We need a small digital servo for park flyers and light sailplanes, the size that sits in a thin wing or a narrow fuselage. Our customers keep stripping gears when a control surface catches the grass on landing, so this one has to be the strong one in its size. It's a mid-priced product: worth paying a bit more for, but not a premium one. Plan on 60,000 a year.

It must drop into the usual 24 x 12 mm cut-out and screw down through two 2 mm holes 28.2 mm apart. Keep it under 14 g with its lead, no more than 17 mm deep below the mounting face and 33 mm tall overall. Horns are standard: 21-tooth spline, 4.9 mm across, held by an M2 screw. It plugs into any receiver (three ways at 2.54 mm pitch), takes the normal 1 to 2 ms pulse and runs on 4.8 to 6 V. I want 0.163 N m at stall on 4.8 V and 0.196 N m on 6 V, and 60 degrees in 0.10 s on 6 V. Travel is 60 degrees each way. It may not draw more than 1 A stalled, and it must not wreck itself if it runs past its travel. In cruise it holds about 0.04 N m for long periods. It lives inside the airframe, so it needn't be waterproof.

We're a small-parts maker: we mould, turn and cut our own gears, but our finest gear hob is module 0.3. Assembly is by hand, and nobody on the bench is going to shim or adjust gear centres.

The designer's answer:

**What the torque and the cut-out leave me**

At 6 V the output must give 0.196 N m. On a 10 mm horn that is 20 N of side load on the spline, above the case. The cut-out leaves a body of 23.6 x 11.5 mm, and with 0.8 mm walls the room inside is 22 x 9.9 mm.

The widest motor I can take is a flat-sided brushed one, 10 x 8 x 12 mm, giving 1.7 mN m stalled and 19,000 rpm at 6 V for 0.8 A. Its round sides thin the case wall to 0.65 mm, so I go no wider.

The ratio then has a narrow window. The speed wants 100 rpm at the output, so at most 190:1. The torque at 4.8 V, where the motor gives 0.8 of its stall, wants 0.163 / (0.00136 x 0.65) = 184:1 if the greased train is 65% efficient. I take 8:28 and three times 8:30, which makes 184.6:1.

**Four stages on two axes**

Three stages would need 5.7:1 each, or 46 teeth against 8. At module 0.3 that wheel is 13.8 mm across, wider than the whole case. So there are four stages.

In a row, their centres add up to 5.4 + 3 x 5.7 = 22.5 mm, longer than the room. Instead I stack them. The first and third gears turn on a fixed 1 mm pin, and the second turns loose on the output axis, under the output gear. The largest wheels are 9.35 mm across and just fit the width. The stack is tall at the output and low over the motor.

The motor stands upright beside the position sensor. Lying down it would save depth, but it would need a crown wheel, which our spur hobs don't cut. Upright, deck, motor, board, pad and floor take 15.1 mm below the mounting face.

**Teeth**

The last mesh carries 0.196 / 0.0045 = 44 N. Over a 2.7 mm face at module 0.3, with a form factor of about 0.3, the root sees roughly 180 MPa. Acetal yields near 70 MPa, so moulded gears are out.

The wheels and the output gear are brass C360, which yields near 310 MPa half hard and turns and hobs quickly. The second and third pinions are 42CrMo4, hardened and with ground seats: the second has a rim of only 0.3 mm over its bore, and the third carries the stall torque. The first pinion is brass. The motor pinion is steel, left unhardened.

Eight teeth would be badly undercut, so the pinions have a profile shift of +0.5 and the wheels -0.5, which keeps the centres standard. Each compound gear is a wheel pressed 0.04 mm tight on a turned-down stub of its pinion. The pinion's teeth run on through the stub and bite into the bore, so the joint doesn't rely on friction alone.

**Holding the axes without adjustment**

The case is three shells in PA6-GF30, injection moulded. The middle one is a deck that locates the gear pin, the motor's nose and the lower end of the output, so their centres there come from one moulding; the top cover holds the upper ends of the pin and the output. The seat for the sensor shaft's sleeve is reamed after moulding.

The gear pin can't be a cantilever. The last mesh pushes 46 N along the line of action, 4.8 mm above the pin's grip in the deck, which would bend a 1 mm pin at 46 x 4.8 / 0.098 = 2,250 MPa. With its tip in a socket in the top cover the span is 6.5 mm, and the stress falls to 46 x 4.8 x 1.7 / 6.5 / 0.098 = 590 MPa. A hardened dowel takes that.

The output runs in a 5 x 8 x 2 mm ball bearing in the top cover. With the horn and mesh loads adding, it sees about 45 N. In a plain bush at a friction of 0.15 that would cost 0.15 x 45 x 2.5 = 17 mN m, close to a tenth of the torque, and I have none to spare.

**Sensing the output**

A potentiometer geared off to one side would read the backlash of its own gear. I put it under the deck on the output axis. Its hardened 1.3 mm shaft rises through the second gear into the output.

That shaft also supports the output's lower end, so its side load must not reach the sensor. A brass sleeve, pressed into a boss of the deck, carries it. The mesh puts about 36 N on the shaft 2.85 mm above the sleeve. With the horn's 15 N and the second gear's 12 N all in line, bending reaches (51 x 2.85 + 12 x 1.65) / 0.216 = 765 MPa. Hardened steel can take that once, but the sensor's maker must still name the steel, and stalls to both sides have to be worked out against its fatigue limit.

A moulded coupling in the output grips the shaft's two flats with sprung jaws. It turns the shaft without play but lets it slide, so a push on the horn reaches the sensor with no more than the sliding force, which I expect to be about 3 N. The rest lands on the deck's boss through the coupling and the second gear. The sleeve ends 0.1 mm below the top of the boss, so the push doesn't drive it down into the sensor.

**Overrun**

A square-headed steel pin, cold headed and pressed into the output above its gear, runs in a track in the top cover. The track ends 100 degrees each way, well past the commanded 60 and inside the sensor's 220 in all. Motor stall puts 45 N on a flat of about 0.6 x 1.35 mm, or 56 MPa, which the nylon can stand. A round pin would meet the stop on a line.

**Board and lead**

The board lies flat under the motor and is soldered to the motor's two tags and the sensor's three stiff pins, so no wires run between them. The motor's plastic brush cap keeps its steel can off the copper. A foam pad, squeezed by a third, backs the board. The three 1.1 mm wires leave through a notch in the bottom cover at the output end, and a tongue on the middle case closes it to 0.9 mm and pinches them. The plug and its crimped contacts are bought, like the motor, sensor, bearing, dowel and screws.

**Putting it together**

1. Press the sensor shaft's sleeve and the gear pin into the deck, and push in the sensor and then the motor, with its pinion on, from below. Both are glued.
2. Drop the board on, with the lead already soldered, and solder it from below.
3. Stack the three compound gears from above, greasing each, then the output.
4. Lower the top cover with its bearing over the spline. The journal is 0.005 mm under the bore, so the cover also lifts off again.
5. Fit the bottom cover. Four 1.2 x 18 mm screws pass through both lower shells and form their threads in the top cover.

The same four screws open it to change gears. A dead motor means a new middle case.

**Check against the brief**

- Cut-out and holes: met. The body is 23.6 x 11.5 mm for a 24 x 12 mm cut-out, with 2 mm holes at 28.2 mm.
- Depth and height: met, 15.1 of 17 mm, and 29.4 of 33 mm to the top of the spline.
- Mass: not shown yet. Without the lead's wires it is about 12.7 g. A 265 mm lead would add about 1.5 g and bring it to 14.2 g, just over the 14 g limit. So the lead is only 160 mm from case to plug, which gives 12.7 + 160 / 265 x 1.5 = 13.6 g but may call for an extension in a long wing. The 0.4 g left must also cover the board's chips, solder and grease, so these have to be added up and a finished servo weighed.
- Horn and plug: met by the 21-tooth, 4.9 mm spline with its M2 thread, and the three-way plug.
- Pulse and supply: to be tested, once the controller's program is written.
- Stall current: met, 0.8 A and 5 mA for the electronics, of 1 A.
- Stall torque: to be tested. It needs 65% efficiency at 4.8 V and 62% at 6 V, and it depends on the grease. If it falls short, the motor needs more torque.
- Speed: to be tested. The motor's 19,000 rpm gives 618 degrees/s, only 3% over the target before drag and the run-up from rest, so a miss is likely. The motor needs a faster winding, within the 1 A.
- Travel: the stops at 100 degrees each way leave room for the 60, which the controller's program has yet to set.
- Overrun: not met yet. The stop itself takes the stalled motor, but the nylon round the sensor shaft's sleeve sees up to about 81 MPa at stall and has yet to prove itself, and a hit at full speed can load the teeth beyond stall. A motor left stalled there turns 6 x 0.8 = 4.8 W into heat and can burn out. The controller's program, still to be written, will therefore give the motor only a quarter of its voltage past 65 degrees, so that it hits the stop with about a sixteenth of the energy. It will do the same once the motor stalls, which leaves 1.5 x 0.2 = 0.3 W of heat and still holds 0.196 / 4 = 0.049 N m; how soon has to be tested.
- Cruise load of 0.04 N m: met on strength, at about 37 of 310 MPa in the output gear's teeth and 17 of 110 MPa in the nylon round the sensor shaft's sleeve. Wear, creep of the nylon and the motor's heat are to be tested.
- Landing knocks: to be tested. A blow can exceed stall torque, and the nylon round the sleeve reaches its 110 MPa at 0.196 x 110 / 81 = 0.27 N m. The torque of a caught surface has to be worked out, and the boss and gears strengthened to match.
- Price and volume: not costed. Moulds, gear cutting and bench time have to be worked out for 60,000 a year.
- Hob and bench: met. Every gear is module 0.3, and no step shims or adjusts a centre.

Three weak spots remain. The brass output gear will bed in under repeated stalls, so steady loads should stay under a third of stall; if stalls wear it out in test, it must be made of steel. The nylon boss round the sensor shaft is the second. With the shaft running straight in it, the mesh alone would press its mouth at 36 / (1.3 x 2.9) x (1 + 6 x 4.2 / 2.9) = 93 MPa at stall, and with the loads of the horn and the second gear in line that would become about 150 MPa. Moist PA6-GF30 breaks at about 110 MPa, so the brass sleeve spreads the load over more nylon. Its seat is 2.4 mm across, and the boss is open toward the first wheel, which clears the bare sleeve by 0.13 mm. The sleeve bears on 3 mm of nylon, so the mesh alone gives 36 / (2.4 x 3) x (1 + 6 x 4.35 / 3) = 49 MPa, and all the loads in line about 81 MPa. That is still a lot for nylon, and it needs an endurance test, after a sum against the moist nylon's fatigue strength. If either fails, boss and sleeve must go deeper, and push the sensor down into the 6 mm between it and the board. And with module 0.3 and unadjusted centres, I expect the output to rock by about 1 degree.

design.py (build123d, millimetres) builds the pieces and their assembly, and ends with product, the parts list, where each made piece names the folder of its shop programs. Its other words: bodies: what moves as one, the first standing still; joins: how the copies of a body hold; joints: a tree, each at 0 in the pose drawn; stops: copies that meet at the end of a range; couples: gears, screws, belts and cables; cables: drawn only; order: each copy with the way it comes from, and how far; show: about six seconds of the product at work; in_place: wound, tied or threaded where it sits; yearly: how many are made in a year; spec: the ratings, loads, sizes and flows of such a product; drives: what moves each axis; tools: tool points with their payload; tolerances: datums, sizes and fits that matter, by piece. Part 1 of 2:

FILE: design.py
"""Sub-micro digital aircraft servo with metal gears: three moulded shells, a four-stage spur train
a brushed motor, a feedback potentiometer and the control board."""
import math

from build123d import *


# ---- Case; heights are above the underside
LENGTH, WIDTH, HEIGHT = 23.6, 11.5, 25.5
CORNER, WALL, DRAFT = 1.1, 0.8, 0.5
LOWER_SEAM = 6.4
UPPER_SEAM = 15.1  # level with the underside of the tabs
DECK = UPPER_SEAM - LOWER_SEAM  # height of the middle case
TAB_SPAN, TAB_THICK, TAB_CORNER = 32.9, 1.8, 1.0
TAB_HOLE, TAB_PITCH = 2.0, 28.2
LIP_HIGH, LIP_WIDE, LIP_THICK, LIP_PLAY = 0.6, 0.9, 0.6, 0.05  # registers between the shells
LEAD_IN, INSIDE_R = 0.3, 0.25
SEAT_RELIEF, RIB_SHARE, PIN_TIGHT, BEARING_TIGHT = 0.05, 0.6, 0.01, 0.02  # moulded seats

# ---- Roof: an arched shoulder with a stepped rim, the deck on it, the shield on the deck, the boss on the shield
SHOULDER = [(-12, 20.8), (-6, 22.0), (-2, 22.9), (3, 23.6), (5.5, 23.4), (8.5, 22.2), (12, 20.9)]  # y, z
RIM, RIM_INSET = [(-12, 21.2), (-6, 22.4), (-2, 23.3), (2, 23.7), (6, 22.8)], 0.3
ROOF, ROOF_FOOT = 24.0, 20.5
ROOF_HALF, ROOF_BACK, ROOF_BOW, NOSE_HALF, NOSE = 5.3, 11.5, 2.0, 4.4, -10.6
ROOF_FLARE, NOSE_FLARE, ROOF_CORNER, EDGE = 0.1, 0.4, 0.7, 0.2
SHIELD_HALF, SHIELD_BACK, SHIELD_BOW, SHIELD_TIP_HALF, SHIELD_TIP, SHIELD_HIGH = 5.0, 11.2, 5.0, 3.05, -3.1, 0.25
BOSS_D, SHAFT_HOLE = 9.5, 5.3
BAR_START, BAR_WIDE, BAR_PITCH, BAR_HIGH, BAR_LENGTHS = -2.6, 0.65, 1.1, 0.15, (3.0, 2.7, 3.3, 3.9, 3.7)
LABEL_WIDE, LABEL_LONG, LABEL_Y, LABEL_CORNER, LABEL_THICK, LABEL_SUNK = 8.0, 6.2, -6.9, 0.7, 0.5, 0.2

# ---- Case screws
SCREW_D, SCREW_LONG, HEAD_D, HEAD_HIGH, SCREW_PITCH = 1.2, 18.0, 2.4, 0.7, 0.4
SCREW_X, SCREW_Y, SCREW_BOSS = 4.4, 10.45, 1.4
SCREW_CLEAR, SCREW_PILOT, PILOT_DEEP = 1.3, 1.05, 4.3

# ---- Gears as (teeth, profile shift, tip diameter, backlash off each tooth), 20 degrees
MODULE = 0.3
# Long tips give a contact ratio of 1.3, and of 1.1 with all play and tolerance taken up
PINION, FIRST_WHEEL, WHEEL = (8, 0.5, 3.23, 0.01), (28, -0.5, 8.7, 0.03), (30, -0.5, 9.35, 0.01)
FIRST_FACE, SECOND_FACE, THIRD_FACE, OUTPUT_FACE = 0.5, 0.7, 1.3, 2.7
GEAR_GAP, END_PLAY, THRUST = 0.2, 0.15, 0.1
FIRST_Z = UPPER_SEAM + THRUST
SECOND_Z = FIRST_Z + FIRST_FACE + GEAR_GAP
THIRD_Z = SECOND_Z + SECOND_FACE + GEAR_GAP
OUTPUT_Z = THIRD_Z + THIRD_FACE + GEAR_GAP + END_PLAY  # pushed down, the output still clears the third wheel
FIRST_LONG = THIRD_Z - FIRST_Z
SECOND_LONG = OUTPUT_Z - SECOND_Z - END_PLAY
THIRD_LONG = OUTPUT_Z + OUTPUT_FACE - THIRD_Z
WHEEL_BORE = 2.8  # the stub teeth of its pinion bite into it
PRESS, PIN_PRESS, MOTOR_PRESS, RUN_PLAY, BREAK = 0.04, 0.015, 0.02, 0.02, 0.1
MOTOR_PINION_LONG = 1.3
PIN_D, PIN_LONG, PIN_SUNK, PIN_BOSS = 1.0, 10.0, 2.0, 2.4

# ---- The three upright axes
OUTPUT_Y = 6.2
PIN_Y = OUTPUT_Y - MODULE * (PINION[0] + WHEEL[0]) / 2
MOTOR_Y = PIN_Y - MODULE * (PINION[0] + FIRST_WHEEL[0]) / 2
TRAVEL = 100  # degrees from neutral to each stop

# ---- Output: 21-tooth horn spline with an M2 centre thread
SPLINE_TEETH, SPLINE_ROOT, SPLINE_LAND = 21, 4.2, 0.15
SPLINE_D, SPLINE_TOP, SPLINE_LONG, SPLINE_CHAMFER = 4.9, 29.4, 3.4, 0.6
RELIEF_D, RELIEF_WIDE = 4.0, 0.5  # run-out under the spline
HORN_THREAD, HORN_PITCH, HORN_DEEP, HORN_DRILLED, HORN_SINK = 2.0, 0.4, 4.0, 5.0, 2.3
BEARING_BORE, BEARING_D, BEARING_WIDE, BEARING_Z = 5.0, 8.0, 2.0, 22.8  # MR85
JOURNAL_D, SHOULDER_D, COLLAR_D = BEARING_BORE - 0.005, 5.8, 7.5  # the bearing lifts off with the cover
STOP_D, STOP_SHANK, STOP_SIDE, STOP_CORNERS, STOP_REACH = 1.0, 2.7, 1.5, 2.1, 4.6  # square-headed stop pin
STOP_Z = OUTPUT_Z + OUTPUT_FACE + STOP_SIDE / 2
TRACK_R = STOP_REACH + 0.2
GEAR_ROOM, CEILING = 20.2, 23.0
SOCKET_Z = THIRD_Z + THIRD_LONG + END_PLAY

# ---- Sensor shaft, its bearing in the deck and its coupling in the output
UNDER_DECK = UPPER_SEAM - WALL
SENSOR_D, SENSOR_FLATS, SENSOR_SPIGOT, SENSOR_KEY = 1.3, 1.0, 2.7, 1.8
SENSOR_BOSS, SENSOR_BOSS_DEEP, SENSOR_PLAY = 4.0, 1.6, 0.03
SLEEVE_SEAT, SLEEVE_PRESS, SLEEVE_SUNK, SLEEVE_BARE = 2.4, 0.03, 0.1, 1.8  # as wide as the first wheel allows
COUPLING_D, COUPLING_LONG, COUPLING_MOUTH = 3.5, 4.8, 3.9
COUPLING_PLAY, COUPLING_TIGHT, CRUSH_RIB = 0.04, 0.1, 0.3
SOCKET_DEEP, JAW_D, JAW_ROOT_GAP, JAW_TIP_GAP = 2.9, 2.6, 1.06, 0.9

# ---- Motor, potentiometer, board and pad
MOTOR_D, MOTOR_FLATS, MOTOR_LONG, MOTOR_SHAFT = 10.0, 8.0, 11.5, 1.0
MOTOR_NOSE_D, MOTOR_NOSE_HIGH, MOTOR_BUSH_D, MOTOR_BUSH_HIGH = 4.0, 0.6, 2.0, 0.5
CAP_HIGH, CAP_INSET = 1.0, 0.2
TAG_X, TAG_WIDE, TAG_THICK, TAG_LONG = 3.3, 0.7, 0.2, 1.2
POCKET_DEEP, POCKET_PLAY = 5.0, 0.08
POT_SIDE, POT_HIGH, POT_CORNER, POT_KEYED = 8.0, 3.6, 1.7, 2.0
POT_Z = UNDER_DECK - SENSOR_BOSS_DEEP
POT_PIN_D, POT_PIN_PITCH, POT_PIN_X, POT_PIN_LONG = 0.5, 1.5, -3.5, 7.5
BOARD_WIDE, BOARD_FRONT, BOARD_BACK, BOARD_THICK = 9.2, -8.8, 8.8, 0.8
BOARD_TAIL_WIDE, BOARD_TAIL, BOARD_HOLE = 5.4, 10.1, 2.3
BOARD_TOP = UNDER_DECK - MOTOR_LONG
BOARD_Z = BOARD_TOP - BOARD_THICK
TAG_HOLE, SENSOR_HOLE = 1.0, 0.8
SENSOR_PADS = [(POT_PIN_X, OUTPUT_Y + k * POT_PIN_PITCH) for k in (-1, 0, 1)]
LEAD_PAD_PITCH, LEAD_PAD_Y = 1.4, 8.4
PAD_WIDE, PAD_LONG, PAD_CORNER, PAD_THICK = 4.4, 3.6, 0.5, 1.8

# ---- Lead and universal receiver plug (three sockets at 2.54 for 0.64 square pins)
WIRE_D = 1.1
LEAD_Z = BOARD_TOP + WIRE_D / 2
NOTCH_WIDE, NOTCH_DRAFT, LEAD_PINCH = 3 * WIRE_D + 0.2, 3, 0.2
PLUG_LONG, PLUG_WIDE, PLUG_THICK, PLUG_BEVEL, PLUG_PITCH, PLUG_PIN = 14.5, 8.0, 2.6, 0.4, 2.54, 0.64
GRIP_LONG, GRIP_WIDE = 6.0, 8.6
WINDOW_START, WINDOW_END, WINDOW_WIDE, LATCH_END, LATCH_WIDE, BARB = 4.5, 9.7, 1.8, 8.0, 1.4, 0.35
CHANNEL, PLUG_NOSE, CONTACT_SIDE, CONTACT_WALL, CRIMP_START, CRIMP_LONG = 1.9, 0.7, 1.8, 0.2, 1.0, 4.0
PLUG_PLACE = Location((-45.6, 20.3, PLUG_THICK / 2), (0, 0, -146))
# The lead lies in a hank: the way of its middle wire as x, y, z and the roll of the flat lead
LEAD_WAY = [
    (-0.2, 15.4, 3.3, 25), (-1.0, 17.8, 3.2, 52), (-2.7, 20.5, 3.1, 81), (-8.4, 23.8, 3.0, 80), (-14.7, 25.7, 3.8, 73),
    (-21.4, 26.3, 5.6, 66), (-26.9, 26.7, 5.9, 50), (-31.7, 26.8, 5.0, 42), (-35.3, 25.8, 4.3, 39), (-38.2, 22.5, 3.6, 81),
    (-40.7, 19.0, 2.4, 88), (-43.2, 13.6, 1.8, 85), (-46.2, 11.2, 1.6, 61), (-51.0, 9.1, 1.0, 1), (-54.1, 7.4, 3.3, -21),
    (-54.9, 8.0, 7.3, -147), (-51.9, 10.8, 10.1, -154), (-46.7, 16.2, 7.3, -159), (-42.1, 19.9, 6.3, -153), (-37.2, 26.0, 5.8, -173),
    (-34.0, 29.3, 6.1, -139), (-30.0, 32.0, 6.6, -138), (-25.4, 36.3, 4.1, -112),
    (-20.5, 36.9, 2.1, -85), (-18.0, 32.9, 3.5, -84), (-21.6, 28.4, 4.5, -103), (-28.2, 27.7, 3.0, -153), (-33.5, 27.0, 2.3, -197),
    (-39.4, 24.3, 1.8, -187),
]

# ---- Twist tie round the hank; its two ends run from their tips to the band
TIE_WIDE, TIE_THICK, TIE_CORE, TIE_R, TIE_PITCH = 2.0, 0.3, 0.9, 3.35, 1.0
TIE_PLACE = Location((-36.6, 26.4, 4.0), (0, 0, 32))
TIE_ENDS = [
    [(-23.4, 2.9, 5.0), (-4.7, 0.8, 5.0), (-1.6, 0.3, 5.0), (0.2, -0.5, 4.6), (0.6, -1.6, 3.6), (0.6, -2.5, 2.4)],
    [(8.1, -14.2, 4.6), (1.6, -6.3, 5.1), (-0.8, -3.7, 5.2), (-2.0, -1.9, 4.9), (-1.6, -0.1, 4.1), (-0.6, 1.5, 3.1)],
]

UP = (Align.CENTER, Align.CENTER, Align.MIN)
DOWN = (Align.CENTER, Align.CENTER, Align.MAX)
ABOVE, BELOW = [0, 0, 1], [0, 0, -1]


def level(z, origin=0.0):
    """The level plane at height z, for a piece whose origin lies at height origin."""
    return Plane.XY.offset(z - origin)


def screw_places():
    return GridLocations(2 * SCREW_X, 2 * SCREW_Y, 2, 2)


def corner_blocks(reach):
    """Plan of the four corners, as far as reach inside each screw."""
    with BuildSketch() as plan:
        with GridLocations(2 * (SCREW_X + reach), 2 * (SCREW_Y + reach), 2, 2):
            RectangleRounded(4 * reach, 4 * reach, reach)
    return plan.sketch


def room(deep, radius=0.0):
    """The drafted room of a shell that is open below."""
    with BuildPart() as core:
        with BuildSketch():
            Rectangle(WIDTH - 2 * WALL, LENGTH - 2 * WALL)
        extrude(amount=deep, taper=DRAFT)
        with BuildSketch(level(deep)):
            add(corner_blocks(SCREW_BOSS + deep * math.tan(math.radians(DRAFT))))
        extrude(amount=-deep, taper=DRAFT, mode=Mode.SUBTRACT)
        if radius:
            fillet(core.faces().sort_by(Axis.Z)[-1].edges(), radius)
    return core.part


def lead_notch():
    with BuildPart() as notch:
        with BuildSketch(level(BOARD_TOP)):
            with Locations((0, LENGTH / 2 - WALL)):
                Rectangle(NOTCH_WIDE, 3 * WALL)
        extrude(amount=LOWER_SEAM, taper=-NOTCH_DRAFT)
    return notch.part


def bowed_plan(half, back, bow, tip_half, tip, corner):
    """A roof panel: straight sides from the back to bow, then arcs that close in on a straight tip."""
    with BuildSketch() as plan:
        with BuildLine():
            Polyline((-half, bow), (-half, back), (half, back), (half, bow))
            for side in (-1, 1):
                TangentArc((side * half, bow), (side * tip_half, tip), tangent=(0, -1))
            Line((-tip_half, tip), (tip_half, tip))
        make_face()
        rows = plan.vertices().group_by(Axis.Y)
        fillet(rows[0] + rows[-1], corner)
    return plan.sketch


def flatted(d, flats):
    """A round with two flats."""
    with BuildSketch() as plan:
        Circle(d / 2)
        Rectangle(2 * d, flats, mode=Mode.INTERSECT)
    return plan.sketch


def arched_block(inset, arch, edge):
    """The top cover's drafted outline, set in by inset and cut off along an arch of (y, z)."""
    with BuildPart() as block:
        with BuildSketch():
            RectangleRounded(WIDTH - 2 * inset, LENGTH - 2 * inset, CORNER - inset)
            with Locations((0, arch[-1][0] - EDGE / 2)):
                Rectangle(2 * WIDTH, LENGTH, align=UP[1:], mode=Mode.SUBTRACT)
        extrude(amount=ROOF - UPPER_SEAM, taper=DRAFT)
        with BuildSketch(Plane.YZ.offset(-WIDTH)):
            with BuildLine():
                line = Spline([(y, z - UPPER_SEAM) for y, z in arch])
                Polyline(line @ 0, (arch[0][0], HEIGHT), (arch[-1][0], HEIGHT), line @ 1)
            make_face()
        extrude(amount=2 * WIDTH, dir=(1, 0, 0), mode=Mode.SUBTRACT)
        fillet(block.edges().filter_by(lambda e: e.bounding_box().min.Z > TAB_THICK), edge)
    return block.part


def seat_plan(d, ribs, tight):
    """A moulded seat: low ribs centre what goes in, and crush into the reliefs between them if the bore comes out small."""
    with BuildSketch() as plan:
        Circle(d / 2 + SEAT_RELIEF)
        with PolarLocations(d / 2, ribs, start_angle=90):
            Rectangle(d / 2, RIB_SHARE * math.pi * d / ribs, mode=Mode.SUBTRACT)
        Circle((d - tight) / 2)
    return plan.sketch


def tip_diameter(gear):
    return gear[2]


def tooth_gaps(gear):
    """Plan of all gaps of an involute gear, with the roots that the hob leaves; a tooth stands on +x."""
    teeth, shift, tip, backlash = gear
    alpha = math.radians(20)
    base = MODULE * teeth / 2 * math.cos(alpha)
    root = MODULE * (teeth / 2 - 1.25 + shift)
    rim = tip / 2 + MODULE / 10

    def flank(r, side):
        roll = math.acos(min(base / r, 1))
        tooth = (math.pi / 2 + 2 * shift * math.tan(alpha) - backlash / MODULE) / teeth + math.tan(alpha) - alpha - math.tan(roll) + roll
        half = math.pi / teeth - tooth
        return r * math.cos(half), side * r * math.sin(half)

    land = MODULE * (math.pi / 4 - 1.25 * math.tan(alpha)) + backlash / 2
    with BuildSketch() as gap:
        with BuildLine():
            for side in (-1, 1):
                Spline([flank(base + (rim - base) * k / 4, side) for k in range(5)])
                TangentArc(flank(base, side), (root, side * land), tangent=-Vector(flank(base, side)))
            Line((root, -land), (root, land))
            ThreePointArc(flank(rim, -1), (rim, 0), flank(rim, 1))
        make_face()
    with BuildSketch() as gaps:
        with PolarLocations(0, teeth, start_angle=180 / teeth):
            add(gap.sketch)
    return gaps.sketch


def spline_outline():
    """Corners of the horn serration; its tips are those of the turned diameter."""
    pitch, land = 2 * math.pi / SPLINE_TEETH, SPLINE_LAND / SPLINE_D
    tooth = ((-land, SPLINE_D / 2 + 0.02), (land, SPLINE_D / 2 + 0.02), (pitch / 2, SPLINE_ROOT / 2))
    return [(r * math.cos(k * pitch + a), r * math.sin(k * pitch + a)) for k in range(SPLINE_TEETH) for a, r in tooth]


# ---------------------------------------------------------------- case
def make_top_cover():
    """Gear cover with tabs and bearing boss. Origin: the middle of its seam."""
    at = lambda z: level(z, UPPER_SEAM)
    with BuildPart() as cover:
        # mounting tabs
        with BuildSketch():
            RectangleRounded(WIDTH, TAB_SPAN, TAB_CORNER)
            with GridLocations(0, TAB_PITCH, 1, 2):
                Circle(TAB_HOLE / 2, mode=Mode.SUBTRACT)
        extrude(amount=TAB_THICK, taper=DRAFT)
        fillet(cover.faces().sort_by(Axis.Z)[-1].outer_wire().edges(), EDGE)
        # walls up to the arched shoulder, and the rim that steps up from it
        add(arched_block(0, SHOULDER, EDGE / 2))
        add(arched_block(RIM_INSET, RIM, EDGE / 2))
        # deck with its slanted nose
        with BuildSketch(at(ROOF_FOOT)):
            add(bowed_plan(ROOF_HALF + ROOF_FLARE, ROOF_BACK + ROOF_FLARE, ROOF_BOW, NOSE_HALF + ROOF_FLARE, NOSE - NOSE_FLARE, ROOF_CORNER))
        with BuildSketch(at(ROOF)):
            add(bowed_plan(ROOF_HALF, ROOF_BACK, ROOF_BOW, NOSE_HALF, NOSE, ROOF_CORNER))
        loft(ruled=True)
        fillet(cover.faces().sort_by(Axis.Z)[-1].edges(), EDGE)
        # shield, its five bars and the label's recess
        with BuildSketch(at(ROOF)):
            add(bowed_plan(SHIELD_HALF, SHIELD_BACK, SHIELD_BOW, SHIELD_TIP_HALF, SHIELD_TIP, 0.5))
        extrude(amount=SHIELD_HIGH)
        fillet(cover.faces().sort_by(Axis.Z)[-1].edges(), EDGE / 2)
        with BuildSketch(at(ROOF + SHIELD_HIGH)):
            for k, long in enumerate(BAR_LENGTHS):
                with Locations(((k - 2) * BAR_PITCH, BAR_START + long / 2)):
                    Rectangle(BAR_WIDE, long)
        extrude(amount=BAR_HIGH, taper=15)
        with BuildSketch(at(ROOF)):
            with Locations((0, LABEL_Y)):
                RectangleRounded(LABEL_WIDE + 0.2, LABEL_LONG + 0.2, LABEL_CORNER + 0.1)
        extrude(amount=-LABEL_SUNK, mode=Mode.SUBTRACT)
        # bearing boss
        with BuildSketch(at(ROOF)):
            with Locations((0, OUTPUT_Y)):
                Circle(BOSS_D / 2)
        extrude(amount=HEIGHT - ROOF, taper=DRAFT)
        fillet(cover.faces().sort_by(Axis.Z)[-1].edges(), EDGE)
        foot = cover.edges().filter_by_position(Axis.Z, *(ROOF + SHIELD_HIGH - UPPER_SEAM + k * 0.01 for k in (-1, 1)))
        fillet(foot.filter_by(lambda e: e.is_closed), EDGE / 2)
        # gear room, and the narrower room under the deck
        add(room(GEAR_ROOM - UPPER_SEAM), mode=Mode.SUBTRACT)
        for z, wall in ((GEAR_ROOM, WALL - 0.05), (CEILING, WALL)):
            with BuildSketch(at(z)):
                add(bowed_plan(ROOF_HALF - wall, OUTPUT_Y - 2.0, ROOF_BOW, NOSE_HALF - wall, NOSE + wall, ROOF_CORNER))
        loft(ruled=True, mode=Mode.SUBTRACT)
        # ring wall under the bearing, with the boss for the gear pin
        with BuildSketch(at(SOCKET_Z)):
            with Locations((0, OUTPUT_Y)):
                Circle(TRACK_R + THRUST)
            with Locations((0, PIN_Y)):
                Circle(PIN_BOSS / 2)
        extrude(amount=CEILING - SOCKET_Z)
        # room for the output gear; the stop pin's track ends in two faces that lie flat against its head
        with Locations((0, OUTPUT_Y)):
            Cylinder(TRACK_R, SOCKET_Z - UPPER_SEAM, align=UP, mode=Mode.SUBTRACT)
        with BuildSketch(at(SOCKET_Z)):
            with Locations((0, OUTPUT_Y)):
                Circle(TRACK_R)
                sweep_half = math.radians(TRAVEL)
                apex = STOP_SIDE / 2 / math.sin(sweep_half)
                far_x, far_y = 2 * TRACK_R * math.sin(sweep_half), 2 * TRACK_R * math.cos(sweep_half) - apex
                Polygon((0, -apex), (-far_x, far_y), (0, -4 * TRACK_R), (far_x, far_y), align=None, mode=Mode.SUBTRACT)
                Circle(BEARING_D / 2 + SEAT_RELIEF)
        extrude(amount=BEARING_Z - SOCKET_Z, mode=Mode.SUBTRACT)
        # bearing seat, relieved over the inner ring
        with BuildSketch(at(BEARING_Z)), Locations((0, OUTPUT_Y)):
            add(seat_plan(BEARING_D, 6, BEARING_TIGHT))
        extrude(amount=BEARING_WIDE, mode=Mode.SUBTRACT)
        with Locations(at(BEARING_Z) * Pos(0, OUTPUT_Y)):
            Cone(BEARING_D / 2 + SEAT_RELIEF, BEARING_D / 2 - SEAT_RELIEF, LEAD_IN, align=UP, mode=Mode.SUBTRACT)
            Cylinder(SHOULDER_D / 2 + 0.3, BEARING_WIDE + THRUST, align=UP, mode=Mode.SUBTRACT)
            Cylinder(SHAFT_HOLE / 2, HEIGHT, align=UP, mode=Mode.SUBTRACT)
        # socket of the gear pin and pilots of the screws
        with BuildSketch(at(SOCKET_Z)), Locations((0, PIN_Y)):
            add(seat_plan(PIN_D, 3, 0))
        extrude(amount=UPPER_SEAM - PIN_SUNK + PIN_LONG + END_PLAY - SOCKET_Z, mode=Mode.SUBTRACT)
        with Locations(at(SOCKET_Z) * Pos(0, PIN_Y)):
            Cone(PIN_D / 2 + 0.15, PIN_D / 2 - SEAT_RELIEF, LEAD_IN, align=UP, mode=Mode.SUBTRACT)
        with screw_places():
            Cylinder(SCREW_PILOT / 2, PILOT_DEEP, align=UP, mode=Mode.SUBTRACT)
            Cone(SCREW_CLEAR / 2, SCREW_PILOT / 2, SCREW_PITCH, align=UP, mode=Mode.SUBTRACT)
    return cover.part


def make_middle_case():
    """Gear deck on top; pockets for motor and potentiometer below. Origin: the middle of its lower seam."""
    at = lambda z: level(z, LOWER_SEAM)
    with BuildPart() as case:
        with BuildSketch():
            RectangleRounded(WIDTH, LENGTH, CORNER)
        extrude(amount=DECK, taper=DRAFT)
        # room, widened for the motor's round sides
        add(room(UNDER_DECK - LOWER_SEAM, INSIDE_R), mode=Mode.SUBTRACT)
        with BuildSketch():
            with Locations((0, MOTOR_Y)):
                Circle(MOTOR_D / 2 + 0.1)
        extrude(amount=UNDER_DECK - LOWER_SEAM, taper=DRAFT, mode=Mode.SUBTRACT)
        # a partition and two ribs hold the motor's flats
        flat = MOTOR_FLATS / 2 + POCKET_PLAY
        with BuildSketch(at(UNDER_DECK)):
            with Locations((0, MOTOR_Y + flat)):
                Rectangle(WIDTH - WALL, WALL + 0.1, align=UP[1:])
            with Locations((-1.2, MOTOR_Y - flat), (1.2, MOTOR_Y - flat)):
                Rectangle(WALL + 0.1, LENGTH / 2 - WALL / 2 + MOTOR_Y - flat, align=DOWN[1:])
        extrude(amount=-POCKET_DEEP, taper=DRAFT)
        # the boss of the gear pin
        with BuildSketch(at(UNDER_DECK)), Locations((0, PIN_Y)):
            Circle(PIN_BOSS / 2)
        extrude(amount=-2.4, taper=DRAFT)
        # the boss of the sensor shaft, braced by a cross of ribs to which the potentiometer is glued
        with BuildSketch(at(UNDER_DECK)):
            with Locations((0, OUTPUT_Y)):
                Circle(SENSOR_BOSS / 2)
                Rectangle(WIDTH - WALL, WALL)
            with Locations((0, PIN_Y)):
                Rectangle(WALL, (LENGTH - WALL) / 2 - PIN_Y, align=UP[1:])
        extrude(amount=-SENSOR_BOSS_DEEP, taper=DRAFT)
        # four pads key the potentiometer, which centres on its own shaft
        with BuildSketch(at(UNDER_DECK)), Locations((0, OUTPUT_Y)):
            with GridLocations(0, 3.8, 1, 2):
                Rectangle(WIDTH - WALL, WALL)
            Rectangle(POT_SIDE + 2 * POCKET_PLAY, POT_SIDE, mode=Mode.SUBTRACT)
        extrude(amount=-SENSOR_BOSS_DEEP - POT_KEYED, taper=DRAFT)
        # six lips register the top cover, clear of the first wheel; thrust collar of the first gear
        with BuildSketch(at(UPPER_SEAM)):
            inset = 3 * WALL + 2 * LIP_PLAY
            with GridLocations(0, LENGTH - inset, 1, 2):
                Rectangle(2 * (SCREW_X - SCREW_BOSS) - 1, WALL)
            for y in (OUTPUT_Y, MOTOR_Y - 1):
                with Locations((0, y)):
                    with GridLocations(WIDTH - inset, 0, 2, 1):
                        Rectangle(WALL, 4.6)
        extrude(amount=LIP_HIGH, taper=3)
        with Locations(at(UPPER_SEAM) * Pos(0, PIN_Y)):
            Cylinder(PIN_BOSS / 2, THRUST, align=UP)
        # the sensor shaft's boss rises past the first wheel, and leaves the sleeve bare on that side;
        # a push on the output lands on it through the second gear
        with BuildSketch(at(UPPER_SEAM)):
            with Locations((0, OUTPUT_Y)):
                Circle(SENSOR_BOSS / 2 + EDGE)
                Rectangle(SLEEVE_BARE, SENSOR_BOSS, align=DOWN[1:], mode=Mode.SUBTRACT)
            with Locations((0, PIN_Y)):
                Circle(tip_diameter(FIRST_WHEEL) / 2 + END_PLAY, mode=Mode.SUBTRACT)
        extrude(amount=SECOND_Z - UPPER_SEAM)
        # the tongue that pinches the lead
        with BuildSketch(Plane.XZ.offset(WALL - LENGTH / 2)):
            Trapezoid(NOTCH_WIDE + 0.2, LOWER_SEAM - BOARD_TOP - WIRE_D + LEAD_PINCH, 90 - NOTCH_DRAFT, rotation=180, align=UP[1:])
        extrude(amount=WALL, dir=(0, 1, 0))
        # seats of the gear pin and the motor's nose
        with BuildSketch(at(FIRST_Z)), Locations((0, PIN_Y)):
            add(seat_plan(PIN_D, 3, PIN_TIGHT))
        extrude(amount=-PIN_SUNK - THRUST, mode=Mode.SUBTRACT)
        with Locations(at(FIRST_Z) * Pos(0, PIN_Y)):
            Cone(PIN_D / 2 - SEAT_RELIEF, PIN_D / 2 + 0.15, LEAD_IN, align=DOWN, mode=Mode.SUBTRACT)
        with BuildSketch(at(UNDER_DECK)), Locations((0, MOTOR_Y)):
            add(seat_plan(MOTOR_NOSE_D, 6, 0))
        extrude(amount=WALL, mode=Mode.SUBTRACT)
        with Locations(at(UNDER_DECK) * Pos(0, MOTOR_Y)):
            Cone(MOTOR_NOSE_D / 2 + 0.2, MOTOR_NOSE_D / 2 - SEAT_RELIEF, LEAD_IN, align=UP, mode=Mode.SUBTRACT)
        # reamed seat of the sensor shaft's sleeve: it, and not the potentiometer, takes the side load at the output's lower end
        with Locations(at(POT_Z) * Pos(0, OUTPUT_Y)):
            Cylinder(SLEEVE_SEAT / 2, SECOND_Z - POT_Z, align=UP, mode=Mode.SUBTRACT)
        # screw holes, narrowest at the deck
        with BuildSketch(at(UPPER_SEAM)), screw_places():
            Circle(SCREW_CLEAR / 2)
        extrude(amount=-DECK, taper=-DRAFT, mode=Mode.SUBTRACT)
    return case.part


def make_bottom_cover():
    """Tray round the board. Origin: the middle of its underside."""
    with BuildPart() as cover:
        with BuildSketch(level(LOWER_SEAM)):
            RectangleRounded(WIDTH, LENGTH, CORNER)
        extrude(amount=-LOWER_SEAM, taper=DRAFT)
        fillet(cover.faces().sort_by(Axis.Z)[0].edges(), EDGE)
        # room, widened for the motor, with a rib beside each screw boss
        lip_x, lip_y = SCREW_X - SCREW_BOSS - LIP_PLAY - LIP_WIDE / 2, LENGTH / 2 - WALL - LIP_PLAY - LIP_THICK / 2
        with BuildSketch(level(LOWER_SEAM)):
            Rectangle(WIDTH - 2 * WALL, LENGTH - 2 * WALL)
            add(corner_blocks(SCREW_BOSS), mode=Mode.SUBTRACT)
            with GridLocations(2 * lip_x + LIP_WIDE, 2 * lip_y + LIP_THICK, 2, 2):
                Rectangle(2 * LIP_WIDE, 2 * LIP_THICK, mode=Mode.SUBTRACT)
        extrude(amount=WALL - LOWER_SEAM, taper=DRAFT, mode=Mode.SUBTRACT)
        with BuildSketch(level(LOWER_SEAM)):
            with Locations((0, MOTOR_Y)):
                Circle(MOTOR_D / 2 + 0.1)
        extrude(amount=WALL - LOWER_SEAM, taper=DRAFT, mode=Mode.SUBTRACT)
        # the ribs rise as lips between the bosses of the middle case
        with BuildSketch(level(LOWER_SEAM)):
            with GridLocations(2 * lip_x, 2 * lip_y, 2, 2):
                Rectangle(LIP_WIDE, LIP_THICK)
        extrude(amount=LIP_HIGH, taper=3)
        # corner notches for the screw heads, with a step over them inside
        with BuildSketch(level(WALL)):
            add(corner_blocks(SCREW_BOSS + 0.6))
            RectangleRounded(WIDTH - WALL, LENGTH - WALL, CORNER, mode=Mode.INTERSECT)
        extrude(amount=HEAD_HIGH)
        with BuildSketch():
            add(corner_blocks(HEAD_D / 2 + 0.1))
        extrude(amount=HEAD_HIGH, mode=Mode.SUBTRACT)
        with screw_places():
            Cylinder(SCREW_CLEAR / 2, LOWER_SEAM, align=UP, mode=Mode.SUBTRACT)
        # the lead's notch
        add(lead_notch(), mode=Mode.SUBTRACT)
    return cover.part


def make_label():
    with BuildPart() as label:
        with BuildSketch():
            RectangleRounded(LABEL_WIDE, LABEL_LONG, LABEL_CORNER)
        extrude(amount=LABEL_THICK)
    return label.part


def make_pad():
    """Foam between floor and board, drawn free; the cover squeezes it by a third"""
    with BuildPart() as pad:
        with BuildSketch():
            RectangleRounded(PAD_WIDE, PAD_LONG, PAD_CORNER)
        extrude(amount=PAD_THICK)
    return pad.part


# ---------------------------------------------------------------- gears
def wheel(gear, face, bore):
    with BuildPart() as part:
        Cylinder(tip_diameter(gear) / 2, face, align=UP)
        Cylinder(bore / 2, face, align=UP, mode=Mode.SUBTRACT)
        chamfer(part.edges().filter_by(GeomType.CIRCLE).group_by(Axis.Z)[-1].sort_by(SortBy.RADIUS)[0], BREAK)
        extrude(tooth_gaps(gear), amount=face, dir=(0, 0, 1), mode=Mode.SUBTRACT)
    return part.part


def pinion(long, shaft, seat_long):
    """The teeth run on through the turned-down seat, and key the wheel that is pressed onto it."""
    with BuildPart() as part:
        Cylinder((WHEEL_BORE + PRESS) / 2, seat_long, align=UP)
        chamfer(part.edges().sort_by(Axis.Z)[0], BREAK)
        with Locations((0, 0, seat_long)):
            Cylinder(tip_diameter(PINION) / 2, long - seat_long, align=UP)
        Cylinder((shaft + RUN_PLAY) / 2, long, align=UP, mode=Mode.SUBTRACT)
        extrude(tooth_gaps(PINION), amount=long, dir=(0, 0, 1), mode=Mode.SUBTRACT)
    return part.part


def make_motor_pinion():
    return wheel(PINION, MOTOR_PINION_LONG, MOTOR_SHAFT - MOTOR_PRESS)


def make_first_wheel():
    return wheel(FIRST_WHEEL, FIRST_FACE, WHEEL_BORE)


def make_first_pinion():
    return pinion(FIRST_LONG, PIN_D, FIRST_FACE)


def make_second_wheel():
    return wheel(WHEEL, SECOND_FACE, WHEEL_BORE)


def make_second_pinion():
    return pinion(SECOND_LONG, SENSOR_D, SECOND_FACE)


def make_third_wheel():
    return wheel(WHEEL, THIRD_FACE, WHEEL_BORE)


def make_third_pinion():
    return pinion(THIRD_LONG, PIN_D, THIRD_FACE)


def make_output_shaft():
    """Last gear, bearing journal and horn spline in one. Origin: the gear's underside; the stop pin points along +x."""
    top, shoulder = SPLINE_TOP - OUTPUT_Z, BEARING_Z - OUTPUT_Z
    foot, journal, gear = top - SPLINE_LONG, JOURNAL_D / 2, tip_diameter(WHEEL) / 2
    neck, core = foot - RELIEF_WIDE, HORN_THREAD - HORN_PITCH
    with BuildPart() as shaft:
        with BuildSketch(Plane.XZ):
            Polygon(
                (0, COUPLING_LONG), (COUPLING_D / 2, COUPLING_LONG), (COUPLING_D / 2, (COUPLING_MOUTH - COUPLING_D) / 2), (COUPLING_MOUTH / 2, 0),
                (gear, 0), (gear, OUTPUT_FACE), (COLLAR_D / 2, OUTPUT_FACE), (COLLAR_D / 2, shoulder - THRUST),
                (SHOULDER_D / 2, shoulder - THRUST), (SHOULDER_D / 2, shoulder),
                (journal, shoulder), (journal, neck - LEAD_IN), (SPLINE_D / 2, neck),
                (RELIEF_D / 2, neck), (RELIEF_D / 2, foot), (SPLINE_D / 2, foot),
                (SPLINE_D / 2, top - SPLINE_CHAMFER), (SPLINE_D / 2 - SPLINE_CHAMFER, top),
                (HORN_SINK / 2, top), (HORN_THREAD / 2, top - (HORN_SINK - HORN_THREAD) / 2), (HORN_THREAD / 2, top - HORN_DEEP),
                (core / 2, top - HORN_DEEP), (core / 2, top - HORN_DRILLED), (0, top - HORN_DRILLED - core / 2 / math.tan(math.radians(59))),
                align=None,
            )
        revolve(axis=Axis.Z)
        extrude(tooth_gaps(WHEEL), amount=OUTPUT_FACE, dir=(0, 0, 1), mode=Mode.SUBTRACT)
        with BuildSketch(level(foot)):
            Circle(SPLINE_D)
            Polygon(*spline_outline(), align=None, mode=Mode.SUBTRACT)
        extrude(amount=SPLINE_LONG, dir=(0, 0, 1), mode=Mode.SUBTRACT)
        # hole for the stop pin, through to the coupling
        with Locations(Plane.YZ * Pos(0, STOP_Z - OUTPUT_Z)):
            Cylinder((STOP_D - PIN_PRESS) / 2, COLLAR_D / 2, align=UP, mode=Mode.SUBTRACT)
    return shaft.part


def make_stop_pin():
    """Its square head lies on the output gear and meets the stops with a flat face. Origin: under the head; the shank points to -z."""
    with BuildPart() as pin:
        Cylinder(STOP_D / 2, STOP_SHANK, align=DOWN)
        chamfer(pin.edges().sort_by(Axis.Z)[0], BREAK)
        with BuildSketch():
            Circle(STOP_CORNERS / 2)
            Rectangle(STOP_SIDE, STOP_SIDE, mode=Mode.INTERSECT)
        extrude(amount=STOP_REACH - COLLAR_D / 2)
    return pin.part


def make_coupling():
    """Insert of the output. The sensor shaft slides in its round socket. Two free jaws lean in on the shaft's flats, which turn
    without play and slide at about 3 N, so that no push reaches the wiper. Origin: the socket's mouth; the jaws straddle the x axis."""
    outside, socket = (COUPLING_D - COUPLING_PLAY) / 2, (SENSOR_D + SENSOR_PLAY) / 2
    with BuildPart() as coupling:
        with BuildSketch(Plane.XZ):
            Polygon((socket + 0.2, 0), (outside, 0), (outside, SOCKET_DEEP), (socket, SOCKET_DEEP), (socket, 0.2), align=None)
        revolve(axis=Axis.Z)
        # the jaws stand clear of the bore, with room for the gate's stub; their tips back a push against its floor
        with BuildSketch(level(SOCKET_DEEP)):
            Circle(JAW_D / 2)
        extrude(amount=COUPLING_LONG - SOCKET_DEEP)
        # six ribs crush in the output's reamed bore; they run up to the mould's parting
        with BuildSketch():
            with PolarLocations(outside, 6):
                Rectangle(CRUSH_RIB, CRUSH_RIB)
            Circle((COUPLING_D + COUPLING_TIGHT) / 2, mode=Mode.INTERSECT)
        extrude(amount=SOCKET_DEEP)
        # the gap between the jaws; the stop pin's tip stands in it and clocks the coupling
        with BuildSketch(Plane.YZ):
            side = [(JAW_ROOT_GAP / 2, SOCKET_DEEP), (JAW_TIP_GAP / 2, COUPLING_LONG)]
            Polygon(*side, *[(-y, z) for y, z in reversed(side)], align=None)
        extrude(amount=COUPLING_D, both=True, mode=Mode.SUBTRACT)
    return coupling.part


def make_sleeve():
    """Greased bearing of the sensor shaft, pressed into the deck; it spreads the side load over more nylon. Origin: its lower end."""
    long = SECOND_Z - SLEEVE_SUNK - POT_Z
    with BuildPart() as sleeve:
        Cylinder((SLEEVE_SEAT + SLEEVE_PRESS) / 2, long, align=UP)
        Cylinder((SENSOR_D + SENSOR_PLAY) / 2, long, align=UP, mode=Mode.SUBTRACT)
        chamfer(sleeve.edges().filter_by(GeomType.CIRCLE).group_by(Axis.Z)[0], BREAK)
    return sleeve.part


# ---------------------------------------------------------------- board
def board_plan():
    with BuildSketch() as plan:
        with Locations((0, BOARD_FRONT)):
            Rectangle(BOARD_WIDE, BOARD_BACK - BOARD_FRONT, align=UP[1:])
            Rectangle(BOARD_TAIL_WIDE, BOARD_TAIL - BOARD_FRONT, align=UP[1:])
        fillet(plan.vertices(), 0.6)
        with Locations((0, MOTOR_Y)):
            Circle(BOARD_HOLE / 2, mode=Mode.SUBTRACT)
    return plan.sketch


def make_board():
    with BuildPart() as board:
        with BuildSketch():
            add(board_plan())
            with Locations((-TAG_X, MOTOR_Y), (TAG_X, MOTOR_Y)):
                Circle(TAG_HOLE / 2, mode=Mode.SUBTRACT)
            with Locations(*SENSOR_PADS):
                Circle(SENSOR_HOLE / 2, mode=Mode.SUBTRACT)
        extrude(amount=BOARD_THICK)
    return board.part


# ---------------------------------------------------------------- bought parts
def make_motor_can():
    """Origin: the middle of the front face"""
    with BuildPart() as can:
        extrude(flatted(MOTOR_D, MOTOR_FLATS), amount=CAP_HIGH - MOTOR_LONG)
        chamfer(can.faces().sort_by(Axis.Z)[-1].edges(), LEAD_IN)
        Cylinder(MOTOR_NOSE_D / 2, MOTOR_NOSE_HIGH, align=UP)
        with Locations((0, 0, -MOTOR_LONG)):
            Cylinder(MOTOR_SHAFT / 2 + 0.01, MOTOR_LONG + MOTOR_NOSE_HIGH, align=UP, mode=Mode.SUBTRACT)
        with Locations((0, 0, -1)):
            Cylinder(3.2, MOTOR_LONG - 3, align=DOWN, mode=Mode.SUBTRACT)
    return can.part


def make_brush_cap():
    """The motor's plastic end; it stands proud of the can and keeps the steel off the board. Origin: its outer face"""
    with BuildPart() as cap:
        extrude(flatted(MOTOR_D - 2 * CAP_INSET, MOTOR_FLATS - 2 * CAP_INSET), amount=CAP_HIGH)
        Cylinder(MOTOR_BUSH_D / 2, MOTOR_BUSH_HIGH, align=DOWN)
        # the bush is open, so that an anvil pin backs the shaft while the pinion is pressed on
        with Locations((0, 0, CAP_HIGH)):
            Cylinder(MOTOR_SHAFT / 2 + 0.01, CAP_HIGH + MOTOR_BUSH_HIGH, align=DOWN, mode=Mode.SUBTRACT)
    return cap.part


def make_motor_tag():
    """Origin: where it leaves the brush cap"""
    with BuildPart() as tag:
        Box(TAG_THICK, TAG_WIDE, TAG_LONG, align=DOWN)
    return tag.part


def make_motor_rotor():
    """Shaft and three-slot armature"""
    with BuildPart() as rotor:
        with Locations((0, 0, 0.2 - MOTOR_LONG)):
            Cylinder(MOTOR_SHAFT / 2, MOTOR_LONG - 0.2 + WALL + MOTOR_PINION_LONG, align=UP)
        chamfer(rotor.edges().sort_by(Axis.Z)[-1], 0.1)
        with BuildSketch(level(-1.1)):
            Circle(3.0)
            with PolarLocations(2.5, 3):
                Rectangle(2.0, 0.7, mode=Mode.SUBTRACT)
        extrude(amount=3.2 - MOTOR_LONG)
    return rotor.part


def make_pot_body():
    """Origin: the middle of the face that seats under the deck"""
    with BuildPart() as body:
        with BuildSketch() as plan:
            Rectangle(POT_SIDE, POT_SIDE)
            chamfer(plan.vertices().group_by(Axis.Y)[-1], POT_CORNER)
        extrude(amount=-POT_HIGH)
        chamfer(body.faces().sort_by(Axis.Z)[-1].edges(), LEAD_IN)
        Cylinder(SENSOR_D / 2 + 0.02, POT_HIGH, align=DOWN, mode=Mode.SUBTRACT)
        with Locations((0, 0, -1.4)):
            Cylinder(2.7, 1.0, align=DOWN, mode=Mode.SUBTRACT)
    return body.part


def make_pot_pin():
    """A stiff, pointed terminal that reaches through the board. Origin: where it leaves the body"""
    with BuildPart() as pin:
        Cylinder(POT_PIN_D / 2, POT_PIN_LONG, align=DOWN)
        chamfer(pin.edges().sort_by(Axis.Z)[0], 0.2)
    return pin.part


def make_pot_shaft():
    """Wiper disc, journal for the sleeve and the second gear, spigot and two-flat end"""
    with BuildPart() as shaft:
        with Locations((0, 0, -POT_HIGH)):
            Cylinder(SENSOR_D / 2, POT_HIGH + OUTPUT_Z + SENSOR_SPIGOT - POT_Z, align=UP)
        with Locations((0, 0, -1.45)):
            Cylinder(2.5, 0.9, align=DOWN)
        with BuildSketch(level(OUTPUT_Z + SENSOR_SPIGOT, POT_Z)):
            add(flatted(SENSOR_D, SENSOR_FLATS))
        extrude(amount=SENSOR_KEY)
        chamfer(shaft.faces().sort_by(Axis.Z)[-1].edges(), BREAK)
    return shaft.part


def ring(outer, inner):
    with BuildPart() as part:
        Cylinder(outer / 2, BEARING_WIDE, align=UP)
        Cylinder(inner / 2, BEARING_WIDE, align=UP, mode=Mode.SUBTRACT)
        chamfer(part.edges().filter_by(GeomType.CIRCLE), 0.08)
    return part.part


def make_outer_ring():
    """Balls and cage are drawn as one with the outer ring"""
    return ring(BEARING_D, SHOULDER_D + 0.2)


def make_inner_ring():
    return ring(SHOULDER_D + 0.1, BEARING_BORE)


def make_gear_pin():
    with BuildPart() as pin:
        Cylinder(PIN_D / 2, PIN_LONG, align=UP)
        chamfer(pin.edges().filter_by(GeomType.CIRCLE), BREAK)
    return pin.part


def make_screw():
    """It forms its own thread in the top cover. Origin: under the head; the shank points to -z."""
    with BuildPart() as screw:
        Cylinder(HEAD_D / 2, HEAD_HIGH, align=UP)
        fillet(screw.edges().sort_by(Axis.Z)[-1], 0.25)
        Cylinder(SCREW_D / 2, SCREW_LONG, align=DOWN)
        chamfer(screw.edges().sort_by(Axis.Z)[0], 0.25)
        with Locations((0, 0, HEAD_HIGH)):
            for turn in (0, 90):
                Box(1.4, 0.3, 0.45, rotation=(0, 0, turn), align=DOWN, mode=Mode.SUBTRACT)
    return screw.part


def plug_ways():
    return GridLocations(0, PLUG_PITCH, 1, 3)


def make_plug_housing():
    """Universal receiver plug, bevelled for polarity. Origin: the middle of the face where the wires enter."""
    along = (Align.MIN, Align.CENTER, Align.CENTER)
    with BuildPart() as plug:
        for wide, long in ((PLUG_WIDE, PLUG_LONG), (GRIP_WIDE, GRIP_LONG)):
            with BuildSketch(Plane.YZ) as section:
                Rectangle(wide, PLUG_THICK)
                chamfer(section.vertices().group_by(Axis.Y)[-1], PLUG_BEVEL)
            extrude(amount=long)
        # channels for the contacts, and the pins' mouths
        with plug_ways():
            Box(PLUG_LONG - PLUG_NOSE, CHANNEL, CHANNEL, align=along, mode=Mode.SUBTRACT)
        with BuildSketch(Plane.YZ.offset(PLUG_LONG)):
            with GridLocations(PLUG_PITCH, 0, 3, 1):
                Rectangle(2 * PLUG_PIN, 2 * PLUG_PIN)
        extrude(amount=-PLUG_NOSE, taper=20, mode=Mode.SUBTRACT)
        # a window over each contact leaves a latch, whose barb drops behind the socket
        with BuildSketch(Plane.XY):
            with Locations((WINDOW_START, 0)), plug_ways():
                Rectangle(WINDOW_END - WINDOW_START, WINDOW_WIDE, align=along[:2])
                Rectangle(LATCH_END - WINDOW_START, LATCH_WIDE, align=along[:2], mode=Mode.SUBTRACT)
        extrude(amount=PLUG_THICK, mode=Mode.SUBTRACT)
        with BuildSketch(*[Plane.XZ.offset(k * PLUG_PITCH) for k in (-1, 0, 1)]):
            Polygon((LATCH_END - 1.2, CHANNEL / 2), (LATCH_END, CONTACT_SIDE / 2 - BARB), (LATCH_END, CHANNEL / 2), align=None)
        extrude(amount=LATCH_WIDE / 2, both=True)
    return plug.part


def make_plug_contact():
    """Crimp barrel, neck and box socket for a 0.64 square pin; its origin is the housing's."""
    socket = LATCH_END + 0.05
    with BuildPart() as contact:
        with BuildSketch(Plane.YZ.offset(socket)):
            RectangleRounded(CONTACT_SIDE, CONTACT_SIDE, CONTACT_WALL)
            Rectangle(PLUG_PIN, CONTACT_SIDE - 2 * CONTACT_WALL, mode=Mode.SUBTRACT)
        extrude(amount=PLUG_LONG - PLUG_NOSE - socket)
        with BuildSketch(Plane.YZ.offset(CRIMP_START)):
            Circle(WIRE_D / 2 + CONTACT_WALL)
            Circle(WIRE_D / 2, mode=Mode.SUBTRACT)
        extrude(amount=CRIMP_LONG)
        with Locations((CRIMP_START, 0, -CONTACT_SIDE / 2)):
            Box(socket - CRIMP_START, WIRE_D, CONTACT_WALL + 0.1, align=(Align.MIN, Align.CENTER, Align.MIN))
    return contact.part


def make_tie():
    """Wire in a plastic ribbon: two turns about x and two ends twisted over each other."""
    with BuildSketch() as ribbon:
        Rectangle(TIE_WIDE, TIE_THICK)
        Circle(TIE_CORE / 2)
    with BuildPart() as tie:
        with BuildSketch():
            with Locations((0, TIE_R)), GridLocations(TIE_PITCH, 0, 2, 1):
                add(ribbon.sketch)
        revolve(axis=Axis.X)
        for end in TIE_ENDS:
            with BuildLine() as way:
                line = Line(end[:2])
                Spline(end[1:], tangents=(line % 1, Vector(end[-1]) - Vector(end[-2])))
            with BuildSketch(Plane(line @ 0, x_dir=(line % 0).cross(Vector(0, 0, 1)), z_dir=line % 0)):
                add(ribbon.sketch)
            sweep(path=way.line)
    return tie.part


def heading(before, here, after):
    return ((after - here).normalized() + (here - before).normalized()).normalized()


def lead_wire(k, finish):
    """One wire of the flat lead, k places off its middle: from its pad through the notch and the hank into its contact."""
    in_plug = lambda x, side: (PLUG_PLACE * Pos(x, side * PLUG_PITCH)).position
    notch = Vector(0, LENGTH / 2 + WALL / 2, LEAD_Z)
    middle = [notch, *(Vector(row[:3]) for row in LEAD_WAY), in_plug(0, 0)]
    points = [notch + (k * WIRE_D, 0, 0)]
    for before, here, after, (*_, roll) in zip(middle, middle[1:], middle[2:], LEAD_WAY):
        ahead = heading(before, here, after)
        across = ahead.cross(Vector(0, 0, 1)).normalized().rotate(Axis((0, 0, 0), ahead), -roll)
        points.append(here + across * k * WIRE_D)
    points.append(in_plug(0, k))
    out, inward = Vector(0, 1, 0), in_plug(1, 0) - in_plug(0, 0)
    way = [(Vector(k * LEAD_PAD_PITCH, LEAD_PAD_Y, LEAD_Z), out), (points[0], out)]
    way += [(three[1], heading(*three)) for three in zip(points, points[1:], points[2:])]
    way += [(points[-1], inward), (in_plug(CRIMP_START + CRIMP_LONG, k), inward)]
    return {"d": WIRE_D, "finish": finish, "through": [["case", list(point), list(ahead)] for point, ahead in way]}


def on_axis(y, z, turn=0.0):
    return Location((0, y, z), (0, 0, turn))


def gap_toward(gear, direction):
    """The turn that points a tooth gap that way."""
    return direction + 180 / gear[0]

if __name__ == "__main__":
    screw, contact, tag, pot_pin = make_screw(), make_plug_contact(), make_motor_tag(), make_pot_pin()
    assembly = Compound(children=[
        Location((0, 0, LOWER_SEAM)) * make_middle_case(),  # Middle case-1
        Location((0, 0, UPPER_SEAM)) * make_top_cover(),  # Top cover-1
        Location((0, 0, 0)) * make_bottom_cover(),  # Bottom cover-1
        *[Pos(0, 0, HEAD_HIGH) * place * Rot(180, 0, 0) * screw for place in screw_places().locations],  # Case screw
        on_axis(LABEL_Y, ROOF - LABEL_SUNK) * make_label(),  # Label-1
        on_axis(MOTOR_Y, WALL) * make_pad(),  # Insulating pad-1
        on_axis(0, BOARD_Z) * make_board(),  # Control board-1
        on_axis(MOTOR_Y, UNDER_DECK) * make_motor_can(),  # Motor can-1
        on_axis(MOTOR_Y, BOARD_TOP) * make_brush_cap(),  # Motor brush cap-1
        *[Location((x, MOTOR_Y, BOARD_TOP)) * tag for x in (-TAG_X, TAG_X)],  # Motor tag
        on_axis(MOTOR_Y, UNDER_DECK) * make_motor_rotor(),  # Motor rotor-1
        on_axis(MOTOR_Y, UPPER_SEAM, 90) * make_motor_pinion(),  # Motor pinion-1
        on_axis(OUTPUT_Y, POT_Z) * make_sleeve(),  # Sensor sleeve-1
        on_axis(OUTPUT_Y, POT_Z) * make_pot_body(),  # Potentiometer-1
        *[Location((x, y, POT_Z - POT_HIGH)) * pot_pin for x, y in SENSOR_PADS],  # Potentiometer pin
        on_axis(OUTPUT_Y, POT_Z, 90) * make_pot_shaft(),  # Potentiometer shaft-1
        on_axis(PIN_Y, UPPER_SEAM - PIN_SUNK) * make_gear_pin(),  # Gear pin-1
        on_axis(PIN_Y, FIRST_Z, gap_toward(FIRST_WHEEL, -90)) * make_first_wheel(),  # First wheel-1
        on_axis(PIN_Y, FIRST_Z, 90) * make_first_pinion(),  # First pinion-1
        on_axis(OUTPUT_Y, SECOND_Z, gap_toward(WHEEL, -90)) * make_second_wheel(),  # Second wheel-1
        on_axis(OUTPUT_Y, SECOND_Z, -90) * make_second_pinion(),  # Second pinion-1
        on_axis(PIN_Y, THIRD_Z, gap_toward(WHEEL, 90)) * make_third_wheel(),  # Third wheel-1
        on_axis(PIN_Y, THIRD_Z, gap_toward(PINION, 90)) * make_third_pinion(),  # Third pinion-1
        on_axis(OUTPUT_Y, OUTPUT_Z, 90) * make_output_shaft(),  # Output shaft-1
        on_axis(OUTPUT_Y, OUTPUT_Z, 90) * make_coupling(),  # Sensor coupling-1
        Location((0, OUTPUT_Y + COLLAR_D / 2, STOP_Z), (-90, 0, 0)) * make_stop_pin(),  # Stop pin-1
        on_axis(OUTPUT_Y, BEARING_Z) * make_outer_ring(),  # Bearing outer ring-1
        on_axis(OUTPUT_Y, BEARING_Z) * make_inner_ring(),  # Bearing inner ring-1
        PLUG_PLACE * make_plug_housing(),  # Plug housing-1
        *[PLUG_PLACE * way * contact for way in plug_ways().locations],  # Plug contact
        TIE_PLACE * make_tie(),  # Twist tie-1
    ])

SHELL = {"material": "PA6-GF30", "finish": "black plastic"}
BRASS = {"material": "brass C360", "finish": "brass"}
STEEL = {"material": "alloy steel 42CrMo4", "finish": "steel"}
MOTOR = {"bought": "brushed DC motor M10, 10 x 8 x 12, 6 V 0.8 A, 19000 rpm, 1.7 mN m, plastic brush cap with open bush"}
POT = {"bought": "rotary potentiometer 5k linear, 8 mm, 220 degrees, hardened 1.3 shaft with two flats, long pins"}
BEARING = {"bought": "ball bearing MR85 5x8x2", "finish": "steel", "material": "bearing steel 100Cr6"}
CONTACTS = [f"Plug contact-{k}" for k in (1, 2, 3)]
TAGS = [f"Motor tag-{k}" for k in (1, 2)]
POT_PINS = [f"Potentiometer pin-{k}" for k in (1, 2, 3)]
JAW_FACE = ((JAW_ROOT_GAP + JAW_TIP_GAP) / 4, (SOCKET_DEEP + COUPLING_LONG) / 2)  # y, z of its middle


def hinge(name, y, z, **more):
    return {"name": name, "type": "hinge", "on": "case", "moves": name, "at": [0, y, z], "axis": [0, 0, 1], **more}


def mesh(follows, drive, large, between):
    return {"follows": follows, "drive": drive, "ratio": -large[0] / PINION[0], "between": between}


product = {
    "name": "Sub-micro digital RC servo",
    "yearly": 60000,
    "pieces": {
        "Top cover": {"folder": "top_cover", **SHELL},
        "Middle case": {"folder": "middle_case", **SHELL},
        "Bottom cover": {"folder": "bottom_cover", **SHELL},
        "Label": {"folder": "label", "material": "PET", "finish": "black plastic"},
        "Insulating pad": {"folder": "pad", "material": "foam", "finish": "dark grey foam"},
        "Control board": {"folder": "board", "material": "FR4", "finish": "green plastic"},
        "Motor pinion": {"folder": "motor_pinion", **STEEL},
        "First wheel": {"folder": "first_wheel", **BRASS},
        "First pinion": {"folder": "first_pinion", **BRASS},
        "Second wheel": {"folder": "second_wheel", **BRASS},
        "Second pinion": {"folder": "second_pinion", **STEEL},
        "Third wheel": {"folder": "third_wheel", **BRASS},
        "Third pinion": {"folder": "third_pinion", **STEEL},
        "Output shaft": {"folder": "output_shaft", **BRASS},
        "Sensor coupling": {"folder": "coupling", **SHELL},
        "Sensor sleeve": {"folder": "sleeve", **BRASS},
        "Stop pin": {"folder": "stop_pin", "material": "cold-heading steel C10C", "finish": "steel"},
        "Motor can": {**MOTOR, "finish": "steel", "material": "steel", "grams": 2.0},
        "Motor brush cap": {**MOTOR, "finish": "white plastic", "material": "PA6-GF30", "grams": 0.08},
        "Motor tag": {**MOTOR, "finish": "tin", "material": "phosphor bronze"},
        "Motor rotor": {**MOTOR, "finish": "steel", "material": "steel", "grams": 0.9},
        "Potentiometer": {**POT, "finish": "#2f7d46 plastic", "material": "PBT-GF30", "grams": 0.32},
        "Potentiometer pin": {**POT, "finish": "tin", "material": "brass", "grams": 0.01},
        "Potentiometer shaft": {**POT, "finish": "steel", "material": "steel", "grams": 0.15},
        "Bearing outer ring": {**BEARING, "grams": 0.17},
        "Bearing inner ring": {**BEARING, "grams": 0.08},
        "Gear pin": {"bought": "ISO8734 1x10 hardened dowel pin", "finish": "steel", "material": "bearing steel 100Cr6", "grams": 0.06},
        "Case screw": {"bought": "pan head tapping screw for plastics 1.2 x 18, cross recess, nickel plated", "finish": "nickel", "material": "steel", "grams": 0.15,
                       "threads": [{"male": True, "d": SCREW_D, "pitch": -SCREW_PITCH, "from": [0, 0, -12], "to": [0, 0, -SCREW_LONG]}]},
        "Plug housing": {"bought": "universal servo plug housing, 3 ways at 2.54", "finish": "black plastic", "material": "PA6", "grams": 0.2},
        "Plug contact": {"bought": "crimp socket contact for 0.64 square pin, gold plated, 3 A", "finish": "gold", "material": "brass", "grams": 0.05},
        "Twist tie": {"bought": "plastic-coated twist tie 2 x 85", "finish": "black plastic", "material": "PVC", "grams": 0.15},
    },
    "bodies": {
        "case": ["Middle case-1"],
        "output": ["Output shaft-1", "Stop pin-1", "Sensor coupling-1", "Bearing inner ring-1", "Potentiometer shaft-1"],
        "third gear": ["Third pinion-1", "Third wheel-1"],
        "second gear": ["Second pinion-1", "Second wheel-1"],
        "first gear": ["First pinion-1", "First wheel-1"],
        "motor": ["Motor rotor-1", "Motor pinion-1"],
    },
    "joins": [
        ["Gear pin-1", "Middle case-1", "press"],  # and trapped between two blind seats
        ["Sensor sleeve-1", "Middle case-1", "press"],  # and trapped between the potentiometer and the second gear
        ["Motor can-1", "Middle case-1", "glue"],
        ["Potentiometer-1", "Middle case-1", "glue"],
        *[["Control board-1", terminal, "solder"] for terminal in TAGS + POT_PINS],
        ["Bearing outer ring-1", "Top cover-1", "press"],
        ["Label-1", "Top cover-1", "glue"],
        ["Insulating pad-1", "Bottom cover-1", "glue"],
        ["Motor pinion-1", "Motor rotor-1", "press"],
        ["First wheel-1", "First pinion-1", "press"],
        ["Second wheel-1", "Second pinion-1", "press"],
        ["Third wheel-1", "Third pinion-1", "press"],
        ["Stop pin-1", "Output shaft-1", "press"],
        ["Sensor coupling-1", "Output shaft-1", "press"],  # the sensor shaft is only keyed in it, and slides
        *[[contact, "Plug housing-1", "snap"] for contact in CONTACTS],
    ],
    # Teeth, bores and thrust faces run in 0.05 g of PTFE-filled synthetic grease (NLGI 1), which is no piece here
    "joints": [
        hinge("output", OUTPUT_Y, BEARING_Z, range=[-TRAVEL, TRAVEL]),  # stop to stop; the controller uses 60 degrees each way
        hinge("third gear", PIN_Y, THIRD_Z),
        hinge("second gear", OUTPUT_Y, SECOND_Z),  # it runs on the sensor shaft, which turns with the output
        hinge("first gear", PIN_Y, FIRST_Z),
        hinge("motor", MOTOR_Y, UNDER_DECK),
    ],
    "stops": [{"joint": "output", "at": end, "between": ["Stop pin-1", "Top cover-1"]} for end in (-TRAVEL, TRAVEL)],
    "couples": [
        mesh("third gear", "output", WHEEL, ["Third pinion-1", "Output shaft-1"]),
        mesh("second gear", "third gear", WHEEL, ["Second pinion-1", "Third wheel-1"]),
        mesh("first gear", "second gear", WHEEL, ["First pinion-1", "Second wheel-1"]),
        mesh("motor", "first gear", FIRST_WHEEL, ["Motor pinion-1", "First wheel-1"]),
    ],
    # 184.6 : 1, greased 65 to 80% efficient, and 60 degrees in 0.10 s at 6 V.
    "drives": [{"joint": "output", "by": ["Motor can-1", "Motor rotor-1"], "rated": 0.163, "peak": 0.196, "speed": 600, "brake": False}],
    "tools": [{"on": "Output shaft-1", "at": [0, OUTPUT_Y, SPLINE_TOP], "payload_kg": 1.7}],
    # +6V: 4.8 to 6 V, 0.8 A at stall, from the receiver by the red and brown wires (28 AWG) to J1
    # +3V3: 3.3 V, 5 mA, from the regulator U2, for the controller U1 and the potentiometer
    # Pulse: the orange wire to J1.3, through R1 to U1
    # Motor: H-bridge U3 (1.8 A); its two tags are soldered into the board at M1
    # Potentiometer: its three pins are soldered into the board at RV1; its wiper goes to the converter of U1
    # U1 is programmed through its test pads before the board goes in; its program is no part of these pieces
    "cables": [lead_wire(-1, "#4a3630 plastic"), lead_wire(0, "#d0282c plastic"), lead_wire(1, "#ff8a3c plastic")],
